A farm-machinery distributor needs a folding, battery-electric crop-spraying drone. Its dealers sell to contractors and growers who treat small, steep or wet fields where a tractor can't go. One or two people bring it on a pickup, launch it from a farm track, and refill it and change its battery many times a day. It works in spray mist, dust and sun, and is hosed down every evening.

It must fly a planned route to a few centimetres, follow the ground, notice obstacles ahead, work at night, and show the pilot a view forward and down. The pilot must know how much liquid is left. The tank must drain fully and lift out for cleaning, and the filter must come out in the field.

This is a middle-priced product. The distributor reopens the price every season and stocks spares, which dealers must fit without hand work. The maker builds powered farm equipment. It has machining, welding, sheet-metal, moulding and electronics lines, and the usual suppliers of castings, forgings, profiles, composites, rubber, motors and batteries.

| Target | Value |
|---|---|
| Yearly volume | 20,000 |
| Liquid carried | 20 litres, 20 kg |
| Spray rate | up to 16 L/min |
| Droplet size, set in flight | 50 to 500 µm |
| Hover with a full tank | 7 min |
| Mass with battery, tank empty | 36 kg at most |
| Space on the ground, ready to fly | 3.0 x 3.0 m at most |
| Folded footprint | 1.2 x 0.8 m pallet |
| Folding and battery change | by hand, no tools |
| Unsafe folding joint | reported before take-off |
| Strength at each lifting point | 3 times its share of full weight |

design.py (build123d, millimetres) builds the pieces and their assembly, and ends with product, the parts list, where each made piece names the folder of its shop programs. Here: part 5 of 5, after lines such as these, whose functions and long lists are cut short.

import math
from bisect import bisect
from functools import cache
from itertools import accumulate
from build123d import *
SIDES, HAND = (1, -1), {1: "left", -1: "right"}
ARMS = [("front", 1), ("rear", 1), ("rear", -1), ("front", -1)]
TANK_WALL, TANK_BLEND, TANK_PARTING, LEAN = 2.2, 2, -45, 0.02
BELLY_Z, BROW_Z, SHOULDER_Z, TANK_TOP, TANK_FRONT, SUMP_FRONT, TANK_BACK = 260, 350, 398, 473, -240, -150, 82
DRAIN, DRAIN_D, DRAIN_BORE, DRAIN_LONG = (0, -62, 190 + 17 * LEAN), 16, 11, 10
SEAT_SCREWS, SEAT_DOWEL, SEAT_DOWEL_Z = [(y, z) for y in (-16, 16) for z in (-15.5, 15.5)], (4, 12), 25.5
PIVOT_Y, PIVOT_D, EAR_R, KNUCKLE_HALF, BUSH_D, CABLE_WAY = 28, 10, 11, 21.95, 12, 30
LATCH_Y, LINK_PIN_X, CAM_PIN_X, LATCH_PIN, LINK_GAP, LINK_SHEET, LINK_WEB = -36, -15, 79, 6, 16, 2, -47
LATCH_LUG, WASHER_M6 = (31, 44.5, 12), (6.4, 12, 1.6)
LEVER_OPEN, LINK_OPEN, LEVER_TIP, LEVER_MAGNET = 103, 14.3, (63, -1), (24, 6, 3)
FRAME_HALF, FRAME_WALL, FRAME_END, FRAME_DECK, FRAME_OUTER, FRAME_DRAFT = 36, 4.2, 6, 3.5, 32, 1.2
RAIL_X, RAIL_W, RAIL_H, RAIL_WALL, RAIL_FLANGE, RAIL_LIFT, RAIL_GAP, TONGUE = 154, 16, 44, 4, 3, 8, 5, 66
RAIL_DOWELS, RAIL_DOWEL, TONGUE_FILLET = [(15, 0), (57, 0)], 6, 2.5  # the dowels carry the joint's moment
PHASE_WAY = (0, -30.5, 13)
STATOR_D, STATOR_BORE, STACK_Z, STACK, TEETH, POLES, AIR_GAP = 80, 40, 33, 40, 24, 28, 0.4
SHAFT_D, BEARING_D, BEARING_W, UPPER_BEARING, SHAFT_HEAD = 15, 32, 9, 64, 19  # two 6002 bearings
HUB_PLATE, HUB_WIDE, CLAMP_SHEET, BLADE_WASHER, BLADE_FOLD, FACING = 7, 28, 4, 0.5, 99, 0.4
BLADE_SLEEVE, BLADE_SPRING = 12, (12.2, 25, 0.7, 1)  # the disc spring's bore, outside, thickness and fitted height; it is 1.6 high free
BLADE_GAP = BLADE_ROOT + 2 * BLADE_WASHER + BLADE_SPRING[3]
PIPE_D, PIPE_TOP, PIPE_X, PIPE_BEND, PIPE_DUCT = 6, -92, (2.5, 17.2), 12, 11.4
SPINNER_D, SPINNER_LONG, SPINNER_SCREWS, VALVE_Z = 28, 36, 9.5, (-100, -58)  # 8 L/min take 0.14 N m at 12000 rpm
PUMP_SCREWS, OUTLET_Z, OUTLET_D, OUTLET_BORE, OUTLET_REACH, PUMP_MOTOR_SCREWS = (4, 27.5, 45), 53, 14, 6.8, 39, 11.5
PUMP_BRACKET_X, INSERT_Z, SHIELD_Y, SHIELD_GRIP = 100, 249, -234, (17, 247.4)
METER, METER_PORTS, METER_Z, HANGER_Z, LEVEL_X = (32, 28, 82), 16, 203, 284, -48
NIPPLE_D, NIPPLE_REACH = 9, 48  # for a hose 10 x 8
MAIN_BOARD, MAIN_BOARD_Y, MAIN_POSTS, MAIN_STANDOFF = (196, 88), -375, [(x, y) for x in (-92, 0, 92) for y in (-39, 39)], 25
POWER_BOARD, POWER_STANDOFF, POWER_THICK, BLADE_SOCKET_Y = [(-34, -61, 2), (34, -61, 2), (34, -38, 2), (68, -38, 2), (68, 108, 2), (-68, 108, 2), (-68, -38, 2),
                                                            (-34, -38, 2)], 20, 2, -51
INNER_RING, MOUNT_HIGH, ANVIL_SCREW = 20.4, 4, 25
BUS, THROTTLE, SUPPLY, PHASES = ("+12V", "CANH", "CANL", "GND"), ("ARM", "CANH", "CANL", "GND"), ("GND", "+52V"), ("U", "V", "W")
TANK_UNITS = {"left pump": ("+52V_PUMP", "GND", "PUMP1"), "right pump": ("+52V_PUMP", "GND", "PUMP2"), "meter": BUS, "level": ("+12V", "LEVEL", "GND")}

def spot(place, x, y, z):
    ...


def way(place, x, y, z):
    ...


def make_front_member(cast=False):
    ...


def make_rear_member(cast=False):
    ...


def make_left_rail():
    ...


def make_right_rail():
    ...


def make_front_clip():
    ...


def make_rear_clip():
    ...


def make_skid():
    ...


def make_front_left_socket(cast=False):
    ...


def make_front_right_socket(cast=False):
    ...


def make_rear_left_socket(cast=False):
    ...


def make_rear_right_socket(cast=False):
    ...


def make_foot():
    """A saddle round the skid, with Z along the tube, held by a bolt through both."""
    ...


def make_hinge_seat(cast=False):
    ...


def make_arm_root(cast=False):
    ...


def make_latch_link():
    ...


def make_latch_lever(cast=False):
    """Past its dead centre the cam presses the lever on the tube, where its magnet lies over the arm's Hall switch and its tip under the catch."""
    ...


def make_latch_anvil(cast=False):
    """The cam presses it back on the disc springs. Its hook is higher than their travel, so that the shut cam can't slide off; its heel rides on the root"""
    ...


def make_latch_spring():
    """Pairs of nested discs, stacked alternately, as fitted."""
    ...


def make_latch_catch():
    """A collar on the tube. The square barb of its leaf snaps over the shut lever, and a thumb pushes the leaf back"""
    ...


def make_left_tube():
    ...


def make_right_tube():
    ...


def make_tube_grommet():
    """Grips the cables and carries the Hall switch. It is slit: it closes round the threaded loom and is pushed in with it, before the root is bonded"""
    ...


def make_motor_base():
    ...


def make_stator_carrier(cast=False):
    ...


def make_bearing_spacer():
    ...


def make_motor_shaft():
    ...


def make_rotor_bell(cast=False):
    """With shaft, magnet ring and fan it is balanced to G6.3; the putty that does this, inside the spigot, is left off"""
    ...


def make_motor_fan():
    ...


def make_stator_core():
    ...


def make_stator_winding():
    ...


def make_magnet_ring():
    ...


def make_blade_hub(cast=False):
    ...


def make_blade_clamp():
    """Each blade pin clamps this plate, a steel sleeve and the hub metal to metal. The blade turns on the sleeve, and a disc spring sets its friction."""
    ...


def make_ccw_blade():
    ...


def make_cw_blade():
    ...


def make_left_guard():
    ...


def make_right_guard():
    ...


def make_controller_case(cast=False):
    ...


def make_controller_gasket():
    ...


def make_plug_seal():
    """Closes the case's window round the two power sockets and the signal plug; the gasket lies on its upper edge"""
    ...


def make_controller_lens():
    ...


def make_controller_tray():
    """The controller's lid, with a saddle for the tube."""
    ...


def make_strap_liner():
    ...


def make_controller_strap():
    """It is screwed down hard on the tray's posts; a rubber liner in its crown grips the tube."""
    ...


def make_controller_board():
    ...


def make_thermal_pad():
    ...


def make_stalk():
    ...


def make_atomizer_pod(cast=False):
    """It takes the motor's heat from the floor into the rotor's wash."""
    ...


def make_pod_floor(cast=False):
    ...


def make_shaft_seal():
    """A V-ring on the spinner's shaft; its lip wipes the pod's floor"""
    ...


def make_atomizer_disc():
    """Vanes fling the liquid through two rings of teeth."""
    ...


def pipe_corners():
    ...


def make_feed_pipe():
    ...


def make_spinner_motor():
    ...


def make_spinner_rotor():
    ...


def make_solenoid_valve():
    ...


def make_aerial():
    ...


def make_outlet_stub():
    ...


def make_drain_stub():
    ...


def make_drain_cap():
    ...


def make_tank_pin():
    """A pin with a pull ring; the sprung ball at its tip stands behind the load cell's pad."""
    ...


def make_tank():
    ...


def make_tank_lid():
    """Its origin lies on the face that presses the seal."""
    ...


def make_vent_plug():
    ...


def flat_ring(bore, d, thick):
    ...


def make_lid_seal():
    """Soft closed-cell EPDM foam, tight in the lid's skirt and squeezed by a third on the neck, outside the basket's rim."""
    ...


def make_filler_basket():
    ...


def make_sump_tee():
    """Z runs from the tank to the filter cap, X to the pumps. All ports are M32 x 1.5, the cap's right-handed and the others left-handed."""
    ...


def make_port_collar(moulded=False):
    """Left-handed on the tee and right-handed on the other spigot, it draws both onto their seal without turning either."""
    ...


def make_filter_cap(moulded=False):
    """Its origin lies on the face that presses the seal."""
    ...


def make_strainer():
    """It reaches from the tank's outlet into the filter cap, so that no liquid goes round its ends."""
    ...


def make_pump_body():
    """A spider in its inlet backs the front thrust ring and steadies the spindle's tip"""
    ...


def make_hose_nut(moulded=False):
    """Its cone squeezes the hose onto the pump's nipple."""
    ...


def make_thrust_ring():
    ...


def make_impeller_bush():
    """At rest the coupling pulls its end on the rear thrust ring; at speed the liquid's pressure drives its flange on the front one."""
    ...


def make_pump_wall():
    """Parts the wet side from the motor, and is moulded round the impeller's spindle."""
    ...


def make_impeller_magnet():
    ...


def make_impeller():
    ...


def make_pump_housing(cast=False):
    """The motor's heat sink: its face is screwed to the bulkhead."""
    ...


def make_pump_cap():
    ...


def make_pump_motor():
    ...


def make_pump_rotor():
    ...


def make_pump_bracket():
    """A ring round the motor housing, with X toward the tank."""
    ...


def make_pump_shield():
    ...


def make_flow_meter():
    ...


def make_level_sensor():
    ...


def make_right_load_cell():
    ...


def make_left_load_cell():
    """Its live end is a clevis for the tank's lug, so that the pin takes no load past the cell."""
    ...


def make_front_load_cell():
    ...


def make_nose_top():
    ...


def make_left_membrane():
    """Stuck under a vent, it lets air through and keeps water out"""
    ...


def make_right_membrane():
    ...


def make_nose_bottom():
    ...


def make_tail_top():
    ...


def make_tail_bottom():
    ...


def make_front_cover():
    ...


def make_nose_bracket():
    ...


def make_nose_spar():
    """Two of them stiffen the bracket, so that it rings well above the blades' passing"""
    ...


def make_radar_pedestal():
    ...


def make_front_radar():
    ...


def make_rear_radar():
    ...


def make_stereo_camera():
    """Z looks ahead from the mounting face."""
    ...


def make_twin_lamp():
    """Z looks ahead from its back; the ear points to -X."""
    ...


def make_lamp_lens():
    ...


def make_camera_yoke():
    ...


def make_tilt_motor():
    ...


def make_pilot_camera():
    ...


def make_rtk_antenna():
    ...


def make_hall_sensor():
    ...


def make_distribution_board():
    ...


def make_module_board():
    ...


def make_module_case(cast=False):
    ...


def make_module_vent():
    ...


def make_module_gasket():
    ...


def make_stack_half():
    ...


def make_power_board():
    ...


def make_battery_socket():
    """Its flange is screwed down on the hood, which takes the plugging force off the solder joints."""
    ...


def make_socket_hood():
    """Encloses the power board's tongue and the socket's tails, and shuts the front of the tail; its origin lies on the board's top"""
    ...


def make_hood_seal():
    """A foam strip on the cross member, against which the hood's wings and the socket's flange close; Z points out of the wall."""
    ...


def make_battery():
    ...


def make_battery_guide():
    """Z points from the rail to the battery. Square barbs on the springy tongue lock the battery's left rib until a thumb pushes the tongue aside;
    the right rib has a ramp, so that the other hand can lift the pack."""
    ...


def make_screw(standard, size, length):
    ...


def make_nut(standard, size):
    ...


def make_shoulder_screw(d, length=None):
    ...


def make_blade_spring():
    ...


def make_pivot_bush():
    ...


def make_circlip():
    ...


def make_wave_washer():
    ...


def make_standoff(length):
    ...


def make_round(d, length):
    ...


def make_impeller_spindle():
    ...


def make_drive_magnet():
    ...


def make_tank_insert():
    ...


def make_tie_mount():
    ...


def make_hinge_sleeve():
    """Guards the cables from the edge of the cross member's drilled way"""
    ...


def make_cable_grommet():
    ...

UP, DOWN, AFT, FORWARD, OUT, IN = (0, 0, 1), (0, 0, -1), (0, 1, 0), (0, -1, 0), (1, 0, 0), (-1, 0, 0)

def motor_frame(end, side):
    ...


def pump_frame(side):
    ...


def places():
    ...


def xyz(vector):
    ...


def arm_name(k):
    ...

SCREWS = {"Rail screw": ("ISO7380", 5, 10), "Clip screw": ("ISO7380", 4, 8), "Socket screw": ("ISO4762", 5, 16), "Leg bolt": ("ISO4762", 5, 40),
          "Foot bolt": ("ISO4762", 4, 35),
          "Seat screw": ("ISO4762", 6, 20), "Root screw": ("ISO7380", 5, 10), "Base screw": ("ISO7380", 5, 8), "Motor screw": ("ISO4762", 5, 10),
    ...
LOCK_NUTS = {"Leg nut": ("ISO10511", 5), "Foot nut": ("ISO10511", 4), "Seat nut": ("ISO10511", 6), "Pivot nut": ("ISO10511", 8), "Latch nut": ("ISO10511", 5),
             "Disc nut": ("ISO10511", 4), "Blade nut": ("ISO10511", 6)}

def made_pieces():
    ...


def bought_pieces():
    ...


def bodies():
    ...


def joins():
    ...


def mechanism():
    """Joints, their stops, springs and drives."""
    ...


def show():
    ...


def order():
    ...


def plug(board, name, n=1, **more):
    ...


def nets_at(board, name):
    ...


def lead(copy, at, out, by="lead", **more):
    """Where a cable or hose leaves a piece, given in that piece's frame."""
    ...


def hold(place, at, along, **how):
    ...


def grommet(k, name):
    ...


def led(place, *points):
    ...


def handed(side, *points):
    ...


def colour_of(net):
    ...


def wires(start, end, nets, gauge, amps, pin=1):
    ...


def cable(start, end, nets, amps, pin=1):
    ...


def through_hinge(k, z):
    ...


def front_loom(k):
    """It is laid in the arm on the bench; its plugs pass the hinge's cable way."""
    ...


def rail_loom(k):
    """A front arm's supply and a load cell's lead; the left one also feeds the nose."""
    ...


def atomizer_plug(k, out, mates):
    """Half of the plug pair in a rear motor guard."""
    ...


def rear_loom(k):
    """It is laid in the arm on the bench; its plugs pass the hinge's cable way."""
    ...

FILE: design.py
def antenna_lead(k):
    side = ARMS[k][1]
    ends = {"board": plug("Power", f"{HAND[side]} antenna"), "rtk": lead(f"RTK antenna-{k}", (0, 0, -FRAME_DECK - 1), DOWN, "JST GH 4")}
    return {"name": f"{HAND[side]} antenna lead", "after": "@power board", "ends": ends, "cables": [cable("board", "rtk", BUS, 0.1)],
            "runs": [["board", 170, *handed(side, (40, 216, 372), (66, 226, 408), (92, 226, 408), (118, 226, 398)), "rtk"]]}


def atomizer_lead(k):
    tip, (plus, minus, disc, valve) = motor_frame(*ARMS[k]), nets_at("Power", f"{HAND[ARMS[k][1]]} spray")
    ends = {"plug": atomizer_plug(k, FORWARD, "loom.atomizer") | {"after": f"@{arm_name(k)} grommet", "fitted_in_place": True},
            "splice": hold(tip, (-8, -3, -38), DOWN, by="splice", body=f"{arm_name(k)} arm"),
            "valve": lead(f"Solenoid valve-{k}", (0, -8.8, VALVE_Z[1] - 9), UP, "solder"), "spinner": lead(f"Spinner motor-{k}", (-5, 0, SPINNER_LONG), UP)}
    runs = [["plug", 125, *led(tip, (39, -27, -30), (42, -22, -14), (26, -9, -6), (4, -9, -9)), "splice", 33, "valve"],
            ["splice", 180, *led(tip, (-10, 0, -65), (-9.5, 0, -95), (-5, 0, -135)), "spinner"]]
    table = [(plus, "plug.1", "splice", 4.3), (plus, "splice", "spinner.1", 4.2), (plus, "splice", "valve.1", 0.1), (minus, "plug.2", "spinner.2", 4.2),
             (disc, "plug.3", "spinner.3", 0.02), (valve, "plug.4", "valve.2", 0.1)]
    return {"name": f"{arm_name(k)} atomizer lead", "after": f"Solenoid valve-{k}", "ends": ends, "runs": runs,
            "wires": [[net, start, end, f"AWG{22 if amps > 1 else 24} silicone {colour_of(net)}", amps] for net, start, end, amps in table]}


def phase_leads(k):
    """The motor's leads end in 4 mm gold bullets with solder cups, for 60 A and 100 A at peak."""
    tip, n = motor_frame(*ARMS[k]), k + 1
    ends = {"esc": plug("Controller", "phases", n, by="bullet 4", mm2=4, out=xyz(way(tip, *OUT))),
            "motor": lead(f"Stator winding-{n}", (*PHASE_WAY[:2], STACK_Z - 2.6), DOWN)}
    return {"name": f"{arm_name(k)} phases", "after": f"@{arm_name(k)} controller", "ends": ends,
            "runs": [["motor", 110, *led(tip, (0, -30, -8), (-18, -25, -33)), "esc"]],
            "wires": wires("esc", "motor", PHASES, 12, 35)}


def tank_plug(out, mates):
    """Half of the sealed plug pair over the notch in the chin. With it, the two pins and the meter's union nuts undone, the tank lifts out."""
    return {"by": "push-pull 14", "at": [SHIELD_GRIP[0] - 5, -295, 245], "out": out, "mates": mates, "after": "@tank"}


def tank_lead():
    nets = sum(TANK_UNITS.values(), ())
    strands = [[net, f"board.{k}", f"socket.{k}", f"AWG{24 if k < 7 else 26} silicone {colour_of(net)}", 2 if k in (1, 2, 4, 5) else 0.1] for k, net in enumerate(nets, 1)]
    return {"name": "tank lead", "after": "@nose", "ends": {"board": plug("Distribution", "tank"), "socket": tank_plug(FORWARD, "tank harness.plug")}, "wires": strands,
            "runs": [{"via": ["board", 70, "socket"], "cover": "braid"}]}


def tank_harness():
    ends = {"plug": tank_plug(AFT, "tank lead.socket"), "meter": lead("Flow meter-1", (METER[0], 40, METER_Z), OUT),
            "level": lead("Level sensor-1", (-17, -9, 0), FORWARD)}
    holds = {"shield": hold(Pos(), (SHIELD_GRIP[0], SHIELD_Y + 1, SHIELD_GRIP[1]), AFT, by="Pump shield-1"),
             **{f"sump {n}": hold(Pos(), (80, y, z), AFT, by="tape", on="Tank-1") for n, (y, z) in enumerate(((-128, 212.6), (-55, 211.2)), 1)}}
    runs = [{"via": ["plug", 30, "shield"], "cover": "braid"}, ["shield", 120, [-20, -200, 252], "level"],
            ["shield", 160, [38, -200, 252], [72, -176, 250], [80, -160, 222], "sump 1", 74, "sump 2", 125, [72, 10, 205], "meter"]]
    strands = []
    for k, (side, length) in enumerate(zip(SIDES, (130, 165))):
        name = f"{HAND[side]} pump"
        ends[name] = lead(f"Pump motor-{k + 1}", (0, -18, 40), FORWARD)
        runs.append(["shield", length, [SHIELD_GRIP[0] + side * 20, -214, 250], [side * 95, -214, 247], name])
        strands += wires("plug", name, TANK_UNITS[name], 22, 2, 3 * k + 1)
    return {"name": "tank harness", "after": "Shield screw-2", "ends": ends, "holds": holds, "runs": runs, "wires": strands,
            "cables": [cable("plug", "meter", TANK_UNITS["meter"], 0.1, 7), cable("plug", "level", TANK_UNITS["level"], 0.02, 11)]}


def sensor_leads():
    """Short leads: board, socket, the unit's end, amps, length and the points on the way."""
    table = [("Distribution", "radar", lead("Front radar-1", (0, 0, 0), DOWN), 0.85, 150, [[0, -430, 330], [-5, -428, 292], [-19, -420, 276]]),
             ("Distribution", "stereo", lead("Stereo camera-1", (0, 0, 0), DOWN), 0.25, 95, [[7, -430, 308], [10, -426, 288], [21, -418, 277]]),
             ("Distribution", "camera", lead("Tilt motor-1", (25, 11, 0), AFT), 0.35, 100, [[32, -408, 236], [52, -408, 270]]),
             *(("Distribution", f"{HAND[side]} lamp", lead(f"Twin lamp-{k + 1}", (-8, 0, 0), DOWN), 0.42, 95, handed(side, (108, -421, 281), (86, -413, 280))) for k,
               side in enumerate(SIDES)),
             ("Power", "radar", lead("Rear radar-1", (0, 0, 0), UP), 0.5, 135, [[22, 292, 317], [42, 274, 317], [24, 256, 317]])]
    return [{"name": f"{board.lower()} {name} lead", "after": "Hood screw-4" if board == "Power" else "@nose", "ends": {"board": plug(board, name), "unit": unit},
             "runs": [{"via": ["unit", length, *points, "board"], "cover": "twisted"}],
             "wires": wires("board", "unit", nets_at(board, name), 26, amps)} for board, name, unit, amps, length, points in table]


def hoses(k):
    """From a pump to the flow meter, and from there through the rear arm to the valve."""
    side, (_, front, back), tip = ARMS[k][1], METER, motor_frame(*ARMS[k])
    hose = [{"kind": "black PU hose", "d": 10, "from": "inlet", "to": "outlet"}]
    feed = {"inlet": lead(f"Pump body-{k}", (0, NIPPLE_REACH, OUTLET_Z), AFT, "fitting"),
            "outlet": lead("Flow meter-1", (side * METER_PORTS, front - 12, METER_Z), FORWARD, "fitting")}
    arm = {"inlet": lead("Flow meter-1", (side * METER_PORTS, back + 15, METER_Z), AFT, "fitting", after="@tank"),
           "outlet": lead(f"Solenoid valve-{k}", (0, 0, VALVE_Z[1]), UP, "fitting")}
    return [{"name": f"{HAND[side]} pump hose", "after": "Flow meter-1", "ends": feed, "cables": hose,
             "runs": [["inlet", 187, *handed(side, (48, -105, 181), (28, -45, 181)), "outlet"]]},
            {"name": f"{HAND[side]} arm hose", "after": f"Solenoid valve-{k}", "ends": arm, "cables": hose,
             "holds": {"grommet": grommet(k, "hose") | {"after": f"@{arm_name(k)} grommet"}},
             "runs": [["inlet", 455, *handed(side, (35, 175, 208), (70, 212, 262), (77, 196, 330), (92, 196, 368)), *through_hinge(k, -6), "grommet", 645,
                       *led(tip, (-70, -4, 2), (-28, -3, 4), (0, -1, -20)), "outlet"]]}]


def harnesses():
    return [*(phase_leads(k) for k in range(4)), *(loom(k) for loom in (front_loom, rail_loom) for k in (0, 3)),
            *(loom(k) for loom in (rear_loom, atomizer_lead, antenna_lead) for k in (1, 2)), tank_lead(), tank_harness(), *sensor_leads(), *hoses(1), *hoses(2)]


# ---------------------------------------------------------------- ratings

def ratings():
    """The loaded hover, the proof load of a locked arm, and the passages of the spray."""
    tank = [0, TANK_PARTING, BROW_Z]
    flows = [{"of": "water", "bar": 0.05, "in": tank, "out": xyz(spot(pump_frame(side), 0, NIPPLE_REACH - 2, OUTLET_Z)), "bore": 6} for side in SIDES]
    flows += [{"of": "water", "bar": 2, "in": xyz(spot(tip, PIPE_X[0], 0, VALVE_Z[1] - 2)), "out": xyz(spot(tip, *pipe_corners()[-1] + Vector(UP))), "bore": 4.5}
              for tip in places()["Feed pipe"]]
    return {"grams": 32000, "volts": 52.2, "watts": 6000, "run_hours": 0.12, "flows": flows,
            "loads": [{"on": "Motor base-1", "newtons": 395, "way": UP, "at": xyz(motor_frame(*ARMS[0]).position)}]}


if __name__ == "__main__":
    at = places()
    assembly = Compound(children=[
        at["Front member"][0] * make_front_member(),  # Front member-1
        at["Rear member"][0] * make_rear_member(),  # Rear member-1
        at["Left rail"][0] * make_left_rail(),  # Left rail-1
        at["Right rail"][0] * make_right_rail(),  # Right rail-1
        *[place * piece for piece in [make_skid()] for place in at["Skid"]],  # Skid
        *[place * piece for piece in [make_screw(*SCREWS["Rail screw"])] for place in at["Rail screw"]],  # Rail screw
        *[place * piece for piece in [make_round(RAIL_DOWEL, RAIL_W)] for place in at["Rail dowel"]],  # Rail dowel
        *[place * piece for piece in [make_screw(*SCREWS["Clip screw"])] for place in at["Clip screw"]],  # Clip screw
        *[place * piece for piece in [make_screw(*SCREWS["Socket screw"])] for place in at["Socket screw"]],  # Socket screw
        *[place * piece for piece in [make_front_clip()] for place in at["Front clip"]],  # Front clip
        *[place * piece for piece in [make_rear_clip()] for place in at["Rear clip"]],  # Rear clip
        at["Front left socket"][0] * make_front_left_socket(),  # Front left socket-1
        at["Rear left socket"][0] * make_rear_left_socket(),  # Rear left socket-1
        at["Rear right socket"][0] * make_rear_right_socket(),  # Rear right socket-1
        at["Front right socket"][0] * make_front_right_socket(),  # Front right socket-1
        *[place * piece for piece in [make_screw(*SCREWS["Leg bolt"])] for place in at["Leg bolt"]],  # Leg bolt

        *[place * piece for piece in [make_nut(*LOCK_NUTS["Leg nut"])] for place in at["Leg nut"]],  # Leg nut
        *[place * piece for piece in [make_foot()] for place in at["Foot"]],  # Foot
        *[place * piece for piece in [make_screw(*SCREWS["Foot bolt"])] for place in at["Foot bolt"]],  # Foot bolt
        *[place * piece for piece in [make_nut(*LOCK_NUTS["Foot nut"])] for place in at["Foot nut"]],  # Foot nut
        *[place * piece for piece in [make_left_tube()] for place in at["Left tube"]],  # Left tube
        *[place * piece for piece in [make_right_tube()] for place in at["Right tube"]],  # Right tube
        *[place * piece for piece in [make_tube_grommet()] for place in at["Tube grommet"]],  # Tube grommet
        *[place * piece for piece in [make_hinge_seat()] for place in at["Hinge seat"]],  # Hinge seat
        *[place * piece for piece in [make_arm_root()] for place in at["Arm root"]],  # Arm root
        *[place * piece for piece in [make_latch_link()] for place in at["Latch link"]],  # Latch link
        *[place * piece for piece in [make_hall_sensor()] for place in at["Hall sensor"]],  # Hall sensor
        *[place * piece for piece in [make_hinge_sleeve()] for place in at["Hinge sleeve"]],  # Hinge sleeve
        *[place * piece for piece in [make_latch_lever()] for place in at["Latch lever"]],  # Latch lever
        *[place * piece for piece in [make_round(*LEVER_MAGNET[1:])] for place in at["Lock magnet"]],  # Lock magnet
        *[place * piece for piece in [make_screw(*SCREWS["Seat screw"])] for place in at["Seat screw"]],  # Seat screw
        *[place * piece for piece in [make_nut(*LOCK_NUTS["Seat nut"])] for place in at["Seat nut"]],  # Seat nut
        *[place * piece for piece in [make_round(*SEAT_DOWEL)] for place in at["Seat dowel"]],  # Seat dowel
        *[place * piece for piece in [make_pivot_bush()] for place in at["Pivot bush"]],  # Pivot bush
        *[place * piece for piece in [make_shoulder_screw(PIVOT_D)] for place in at["Pivot screw"]],  # Pivot screw
        *[place * piece for piece in [flat_ring(8.4, 16, 1.6)] for place in at["Pivot washer"]],  # Pivot washer
        *[place * piece for piece in [make_nut(*LOCK_NUTS["Pivot nut"])] for place in at["Pivot nut"]],  # Pivot nut
        *[place * piece for piece in [make_screw(*SCREWS["Root screw"])] for place in at["Root screw"]],  # Root screw
        *[place * piece for piece in [make_latch_anvil()] for place in at["Latch anvil"]],  # Latch anvil
        *[place * piece for piece in [make_shoulder_screw(LATCH_PIN, ANVIL_SCREW)] for place in at["Anvil screw"]],  # Anvil screw
        *[place * piece for piece in [flat_ring(*WASHER_M6)] for place in at["Lug washer"]],  # Lug washer
        *[place * piece for piece in [make_latch_spring()] for place in at["Latch spring"]],  # Latch spring
        *[place * piece for piece in [make_latch_catch()] for place in at["Latch catch"]],  # Latch catch
        *[place * piece for piece in [make_shoulder_screw(LATCH_PIN)] for place in at["Latch pin"]],  # Latch pin
        *[place * piece for piece in [make_nut(*LOCK_NUTS["Latch nut"])] for place in at["Latch nut"]],  # Latch nut
        *[place * piece for piece in [make_motor_base()] for place in at["Motor base"]],  # Motor base
        *[place * piece for piece in [make_stator_carrier()] for place in at["Stator carrier"]],  # Stator carrier
        *[place * piece for piece in [make_stator_core()] for place in at["Stator core"]],  # Stator core
        *[place * piece for piece in [make_stator_winding()] for place in at["Stator winding"]],  # Stator winding
        *[place * piece for piece in [flat_ring(INNER_RING + 0.6, BEARING_D, BEARING_W)] for place in at["Outer ring"]],  # Outer ring
        *[place * piece for piece in [flat_ring(SHAFT_D, INNER_RING, BEARING_W)] for place in at["Inner ring"]],  # Inner ring
        *[place * piece for piece in [make_left_guard()] for place in at["Left guard"]],  # Left guard
        *[place * piece for piece in [make_right_guard()] for place in at["Right guard"]],  # Right guard
        *[place * piece for piece in [make_bearing_spacer()] for place in at["Bearing spacer"]],  # Bearing spacer
        *[place * piece for piece in [flat_ring(5.3, 10, 1)] for place in at["Base washer"]],  # Base washer
        *[place * piece for piece in [make_screw(*SCREWS["Base screw"])] for place in at["Base screw"]],  # Base screw
        *[place * piece for piece in [make_screw(*SCREWS["Motor screw"])] for place in at["Motor screw"]],  # Motor screw
        *[place * piece for piece in [make_screw(*SCREWS["Stalk screw"])] for place in at["Stalk screw"]],  # Stalk screw
        *[place * piece for piece in [make_screw(*SCREWS["Guard screw"])] for place in at["Guard screw"]],  # Guard screw
        *[place * piece for piece in [make_motor_shaft()] for place in at["Motor shaft"]],  # Motor shaft
        *[place * piece for piece in [make_rotor_bell()] for place in at["Rotor bell"]],  # Rotor bell
        *[place * piece for piece in [make_magnet_ring()] for place in at["Magnet ring"]],  # Magnet ring
        *[place * piece for piece in [make_motor_fan()] for place in at["Motor fan"]],  # Motor fan
        *[place * piece for piece in [make_circlip()] for place in at["Circlip"]],  # Circlip
        *[place * piece for piece in [make_wave_washer()] for place in at["Wave washer"]],  # Wave washer
        *[place * piece for piece in [make_screw(*SCREWS["Fan screw"])] for place in at["Fan screw"]],  # Fan screw
        *[place * piece for piece in [make_blade_hub()] for place in at["Blade hub"]],  # Blade hub
        *[place * piece for piece in [make_blade_clamp()] for place in at["Blade clamp"]],  # Blade clamp
        *[place * piece for piece in [make_screw(*SCREWS["Hub screw"])] for place in at["Hub screw"]],  # Hub screw
        *[place * piece for piece in [make_shoulder_screw(8)] for place in at["Blade pin"]],  # Blade pin
        *[place * piece for piece in [make_nut(*LOCK_NUTS["Blade nut"])] for place in at["Blade nut"]],  # Blade nut
        *[place * piece for piece in [flat_ring(BLADE_SLEEVE + 0.2, 30, BLADE_WASHER)] for place in at["Blade washer"]],  # Blade washer
        *[place * piece for piece in [flat_ring(*WASHER_M6)] for place in at["Nut washer"]],  # Nut washer
        *[place * piece for piece in [flat_ring(8.05, BLADE_SLEEVE, BLADE_GAP)] for place in at["Blade sleeve"]],  # Blade sleeve
        *[place * piece for piece in [make_blade_spring()] for place in at["Blade spring"]],  # Blade spring
        *[place * piece for piece in [make_cw_blade()] for place in at["CW blade"]],  # CW blade
        *[place * piece for piece in [make_ccw_blade()] for place in at["CCW blade"]],  # CCW blade
        *[place * piece for piece in [make_controller_case()] for place in at["Controller case"]],  # Controller case
        *[place * piece for piece in [make_controller_tray()] for place in at["Controller tray"]],  # Controller tray
        *[place * piece for piece in [make_controller_gasket()] for place in at["Controller gasket"]],  # Controller gasket
        *[place * piece for piece in [make_plug_seal()] for place in at["Plug seal"]],  # Plug seal
        *[place * piece for piece in [make_controller_board()] for place in at["Controller board"]],  # Controller board
        *[place * piece for piece in [make_controller_strap()] for place in at["Controller strap"]],  # Controller strap
        *[place * piece for piece in [make_strap_liner()] for place in at["Strap liner"]],  # Strap liner
        *[place * piece for piece in [make_thermal_pad()] for place in at["Thermal pad"]],  # Thermal pad
        *[place * piece for piece in [make_controller_lens()] for place in at["Controller lens"]],  # Controller lens
        *[place * piece for piece in [make_screw(*SCREWS["Controller screw"])] for place in at["Controller screw"]],  # Controller screw
        *[place * piece for piece in [make_screw(*SCREWS["Strap screw"])] for place in at["Strap screw"]],  # Strap screw
        *[place * piece for piece in [make_stalk()] for place in at["Stalk"]],  # Stalk
        *[place * piece for piece in [make_atomizer_pod()] for place in at["Atomizer pod"]],  # Atomizer pod
        *[place * piece for piece in [make_feed_pipe()] for place in at["Feed pipe"]],  # Feed pipe
        *[place * piece for piece in [make_solenoid_valve()] for place in at["Solenoid valve"]],  # Solenoid valve
        *[place * piece for piece in [make_pod_floor()] for place in at["Pod floor"]],  # Pod floor
        *[place * piece for piece in [make_spinner_motor()] for place in at["Spinner motor"]],  # Spinner motor
        *[place * piece for piece in [make_spinner_rotor()] for place in at["Spinner rotor"]],  # Spinner rotor
        *[place * piece for piece in [make_atomizer_disc()] for place in at["Atomizer disc"]],  # Atomizer disc
        *[place * piece for piece in [make_nut(*LOCK_NUTS["Disc nut"])] for place in at["Disc nut"]],  # Disc nut
        *[place * piece for piece in [make_screw(*SCREWS["Spinner screw"])] for place in at["Spinner screw"]],  # Spinner screw
        *[place * piece for piece in [make_screw(*SCREWS["Pod screw"])] for place in at["Pod screw"]],  # Pod screw
        *[place * piece for piece in [make_shaft_seal()] for place in at["Shaft seal"]],  # Shaft seal
        *[place * piece for piece in [make_aerial()] for place in at["Aerial"]],  # Aerial
        at["Tank"][0] * make_tank(),  # Tank-1
        at["Flow meter"][0] * make_flow_meter(),  # Flow meter-1
        at["Pump shield"][0] * make_pump_shield(),  # Pump shield-1
        *[place * piece for piece in [make_tank_insert()] for place in at["Tank insert"]],  # Tank insert
        at["Sump tee"][0] * make_sump_tee(),  # Sump tee-1
        at["Strainer"][0] * make_strainer(),  # Strainer-1
        at["Filter cap"][0] * make_filter_cap(),  # Filter cap-1
        *[place * piece for piece in [make_port_collar()] for place in at["Port collar"]],  # Port collar
        *[place * piece for piece in [flat_ring(26, 31.5, 2)] for place in at["Port seal"]],  # Port seal
        at["Outlet stub"][0] * make_outlet_stub(),  # Outlet stub-1
        at["Drain stub"][0] * make_drain_stub(),  # Drain stub-1
        at["Drain seal"][0] * flat_ring(DRAIN_BORE, DRAIN_D - 0.5, 2),  # Drain seal-1
        at["Drain cap"][0] * make_drain_cap(),  # Drain cap-1
        *[place * piece for piece in [make_tank_pin()] for place in at["Tank pin"]],  # Tank pin
        *[place * piece for piece in [make_pump_bracket()] for place in at["Pump bracket"]],  # Pump bracket
        at["Level sensor"][0] * make_level_sensor(),  # Level sensor-1
        *[place * piece for piece in [make_screw(*SCREWS["Tank screw"])] for place in at["Tank screw"]],  # Tank screw
        *[place * piece for piece in [make_screw(*SCREWS["Shield screw"])] for place in at["Shield screw"]],  # Shield screw
        at["Filler basket"][0] * make_filler_basket(),  # Filler basket-1
        at["Lid seal"][0] * make_lid_seal(),  # Lid seal-1
        at["Tank lid"][0] * make_tank_lid(),  # Tank lid-1
        at["Vent plug"][0] * make_vent_plug(),  # Vent plug-1
        *[place * piece for piece in [make_pump_body()] for place in at["Pump body"]],  # Pump body
        *[place * piece for piece in [make_pump_wall()] for place in at["Pump wall"]],  # Pump wall
        *[place * piece for piece in [make_impeller()] for place in at["Impeller"]],  # Impeller
        *[place * piece for piece in [make_impeller_magnet()] for place in at["Impeller magnet"]],  # Impeller magnet
        *[place * piece for piece in [make_drive_magnet()] for place in at["Drive magnet"]],  # Drive magnet
        *[place * piece for piece in [make_pump_housing()] for place in at["Pump housing"]],  # Pump housing
        *[place * piece for piece in [make_pump_motor()] for place in at["Pump motor"]],  # Pump motor
        *[place * piece for piece in [make_pump_rotor()] for place in at["Pump rotor"]],  # Pump rotor
        *[place * piece for piece in [make_pump_cap()] for place in at["Pump cap"]],  # Pump cap
        *[place * piece for piece in [Torus(21.25, 0.75)] for place in at["Pump seal"]],  # Pump seal
        *[place * piece for piece in [make_impeller_spindle()] for place in at["Impeller spindle"]],  # Impeller spindle
        *[place * piece for piece in [make_impeller_bush()] for place in at["Impeller bush"]],  # Impeller bush
        *[place * piece for piece in [make_thrust_ring()] for place in at["Thrust ring"]],  # Thrust ring
        *[place * piece for piece in [make_hose_nut()] for place in at["Hose nut"]],  # Hose nut
        *[place * piece for piece in [make_screw(*SCREWS["Pump screw"])] for place in at["Pump screw"]],  # Pump screw
        *[place * piece for piece in [make_screw(*SCREWS["Pump motor screw"])] for place in at["Pump motor screw"]],  # Pump motor screw
        *[place * piece for piece in [make_screw(*SCREWS["Cell screw"])] for place in at["Cell screw"]],  # Cell screw
        at["Left load cell"][0] * make_left_load_cell(),  # Left load cell-1
        at["Right load cell"][0] * make_right_load_cell(),  # Right load cell-1
        at["Front load cell"][0] * make_front_load_cell(),  # Front load cell-1
        at["Nose bracket"][0] * make_nose_bracket(),  # Nose bracket-1
        at["Nose top"][0] * make_nose_top(),  # Nose top-1
        at["Nose bottom"][0] * make_nose_bottom(),  # Nose bottom-1
        at["Front cover"][0] * make_front_cover(),  # Front cover-1
        at["Camera yoke"][0] * make_camera_yoke(),  # Camera yoke-1
        *[place * piece for piece in [make_screw(*SCREWS["Bracket screw"])] for place in at["Bracket screw"]],  # Bracket screw
        *[place * piece for piece in [make_nose_spar()] for place in at["Nose spar"]],  # Nose spar
        *[place * piece for piece in [make_screw(*SCREWS["Spar bolt"])] for place in at["Spar bolt"]],  # Spar bolt
        *[place * piece for piece in [make_screw(*SCREWS["Spar screw"])] for place in at["Spar screw"]],  # Spar screw
        at["Left membrane"][0] * make_left_membrane(),  # Left membrane-1
        at["Right membrane"][0] * make_right_membrane(),  # Right membrane-1
        *[place * piece for piece in [make_cable_grommet()] for place in at["Cable grommet"]],  # Cable grommet
        at["Radar pedestal"][0] * make_radar_pedestal(),  # Radar pedestal-1
        at["Front radar"][0] * make_front_radar(),  # Front radar-1
        *[place * piece for piece in [make_screw(*SCREWS["Radar screw"])] for place in at["Radar screw"]],  # Radar screw
        at["Stereo camera"][0] * make_stereo_camera(),  # Stereo camera-1
        *[place * piece for piece in [make_screw(*SCREWS["Stereo screw"])] for place in at["Stereo screw"]],  # Stereo screw
        at["Tilt motor"][0] * make_tilt_motor(),  # Tilt motor-1
        at["Pilot camera"][0] * make_pilot_camera(),  # Pilot camera-1
        *[place * piece for piece in [make_screw(*SCREWS["Tilt screw"])] for place in at["Tilt screw"]],  # Tilt screw
        *[place * piece for piece in [make_screw(*SCREWS["Yoke screw"])] for place in at["Yoke screw"]],  # Yoke screw
        *[place * piece for piece in [make_screw(*SCREWS["Cover screw"])] for place in at["Cover screw"]],  # Cover screw
        *[place * piece for piece in [make_screw(*SCREWS["Nose screw"])] for place in at["Nose screw"]],  # Nose screw
        *[place * piece for piece in [make_screw(*SCREWS["Chin screw"])] for place in at["Chin screw"]],  # Chin screw
        *[place * piece for piece in [make_twin_lamp()] for place in at["Twin lamp"]],  # Twin lamp
        *[place * piece for piece in [make_lamp_lens()] for place in at["Lamp lens"]],  # Lamp lens
        *[place * piece for piece in [make_screw(*SCREWS["Lamp screw"])] for place in at["Lamp screw"]],  # Lamp screw
        at["Distribution board"][0] * make_distribution_board(),  # Distribution board-1
        *[place * piece for piece in [make_standoff(MAIN_STANDOFF)] for place in at["Long standoff"]],  # Long standoff
        *[place * piece for piece in [make_screw(*SCREWS["Board screw"])] for place in at["Board screw"]],  # Board screw
        at["Radio board"][0] * make_module_board(),  # Radio board-1
        at["Avionics board"][0] * make_module_board(),  # Avionics board-1
        at["Spray board"][0] * make_module_board(),  # Spray board-1
        *[place * piece for piece in [make_module_gasket()] for place in at["Module gasket"]],  # Module gasket
        *[place * piece for piece in [make_module_case()] for place in at["Module case"]],  # Module case
        *[place * piece for piece in [make_module_vent()] for place in at["Module vent"]],  # Module vent
        *[place * piece for piece in [make_stack_half()] for place in at["Stack socket"]],  # Stack socket
        *[place * piece for piece in [make_stack_half()] for place in at["Stack plug"]],  # Stack plug
        *[place * piece for piece in [make_screw(*SCREWS["Module screw"])] for place in at["Module screw"]],  # Module screw
        *[place * piece for piece in [make_screw(*SCREWS["Module board screw"])] for place in at["Module board screw"]],  # Module board screw
        at["Tail top"][0] * make_tail_top(),  # Tail top-1
        at["Tail bottom"][0] * make_tail_bottom(),  # Tail bottom-1
        at["Rear radar"][0] * make_rear_radar(),  # Rear radar-1
        *[place * piece for piece in [make_screw(*SCREWS["Rear radar screw"])] for place in at["Rear radar screw"]],  # Rear radar screw
        *[place * piece for piece in [make_screw(*SCREWS["Tail screw"])] for place in at["Tail screw"]],  # Tail screw
        at["Battery"][0] * make_battery(),  # Battery-1
        at["Power board"][0] * make_power_board(),  # Power board-1
        at["Battery socket"][0] * make_battery_socket(),  # Battery socket-1
        *[place * piece for piece in [make_standoff(POWER_STANDOFF)] for place in at["Short standoff"]],  # Short standoff
        *[place * piece for piece in [make_screw(*SCREWS["Power screw"])] for place in at["Power screw"]],  # Power screw
        at["Socket hood"][0] * make_socket_hood(),  # Socket hood-1
        at["Hood seal"][0] * make_hood_seal(),  # Hood seal-1
        *[place * piece for piece in [make_screw(*SCREWS["Hood screw"])] for place in at["Hood screw"]],  # Hood screw
        *[place * piece for piece in [make_screw(*SCREWS["Flange screw"])] for place in at["Flange screw"]],  # Flange screw
        *[place * piece for piece in [make_screw(*SCREWS["Deck screw"])] for place in at["Deck screw"]],  # Deck screw
        *[place * piece for piece in [make_rtk_antenna()] for place in at["RTK antenna"]],  # RTK antenna
        *[place * piece for piece in [make_screw(*SCREWS["Antenna screw"])] for place in at["Antenna screw"]],  # Antenna screw
        *[place * piece for piece in [make_battery_guide()] for place in at["Battery guide"]],  # Battery guide
        *[place * piece for piece in [make_screw(*SCREWS["Guide screw"])] for place in at["Guide screw"]],  # Guide screw
        *[place * piece for piece in [make_tie_mount()] for place in at["Tie mount"]],  # Tie mount
    ])
    product = {
        "name": "Folding crop-spraying quadcopter, 20 litres", "yearly": 20000, "balances": True,
        "pieces": made_pieces() | bought_pieces(), "bodies": bodies(), "joins": joins(), **mechanism(), "order": order(), "show": show(),
        "tools": [{"on": "Tank-1", "at": [0, TANK_PARTING, BROW_Z], "payload_kg": 20}],
        "carries": [{"on": ["Tank-1"], "newtons": 200}],
        "spec": ratings(),
        # Rails: +52V from the battery's blade socket on the power board, 115 A in hover and 360 A for seconds; from it, fused, +52V_NOSE 8 A and +52V_SPRAY 6.3 A a side;
        #   +52V_PUMP 6 A, fused, on the distribution board. Step-down converters of 1 A, each with its current limit, give +12V on the power board (0.7 A taken),
        #   and on the distribution board +12V for the sensors (0.83 A), +12V_RADAR, +12V_LAMP and, behind a fuse of its own, +12V_FLIGHT.
        #   That rail feeds only the avionics, radio and spray modules (0.26 A, 0.9 at most), and no lead carries it off the board.
        # Lift motors: controller boards, by the phase leads; supply, CAN, a spare pulse throttle and the ARM line by the arm's loom, the front supplies through the rail looms.
        #   No brakes or encoders: each controller finds its rotor from the three phase voltages and the three phase currents, read both ways.
        # Atomizers (drivers built in) and valves (switched on the power board): rear loom and atomizer lead.
        # Pumps (drivers built in), flow meter and level sensor: spray module, by the tank lead and harness.
        # Rear latch switches: power board, by the rear looms. Front latch switches and aerials: avionics and radio modules, by the front looms.
        # Load cells: spray module, by the rail looms.
        # Front radar, stereo camera, gimbal and lamps: distribution board; rear radar and RTK antennas: power board; each by its own lead.
        # Stop: a radio command drops the ARM line; on each controller that switches off the gate drivers' supply, whatever its processor does.
        #   The battery's own switch cuts all rails, and the valves then close.
        "harnesses": harnesses(),
    }
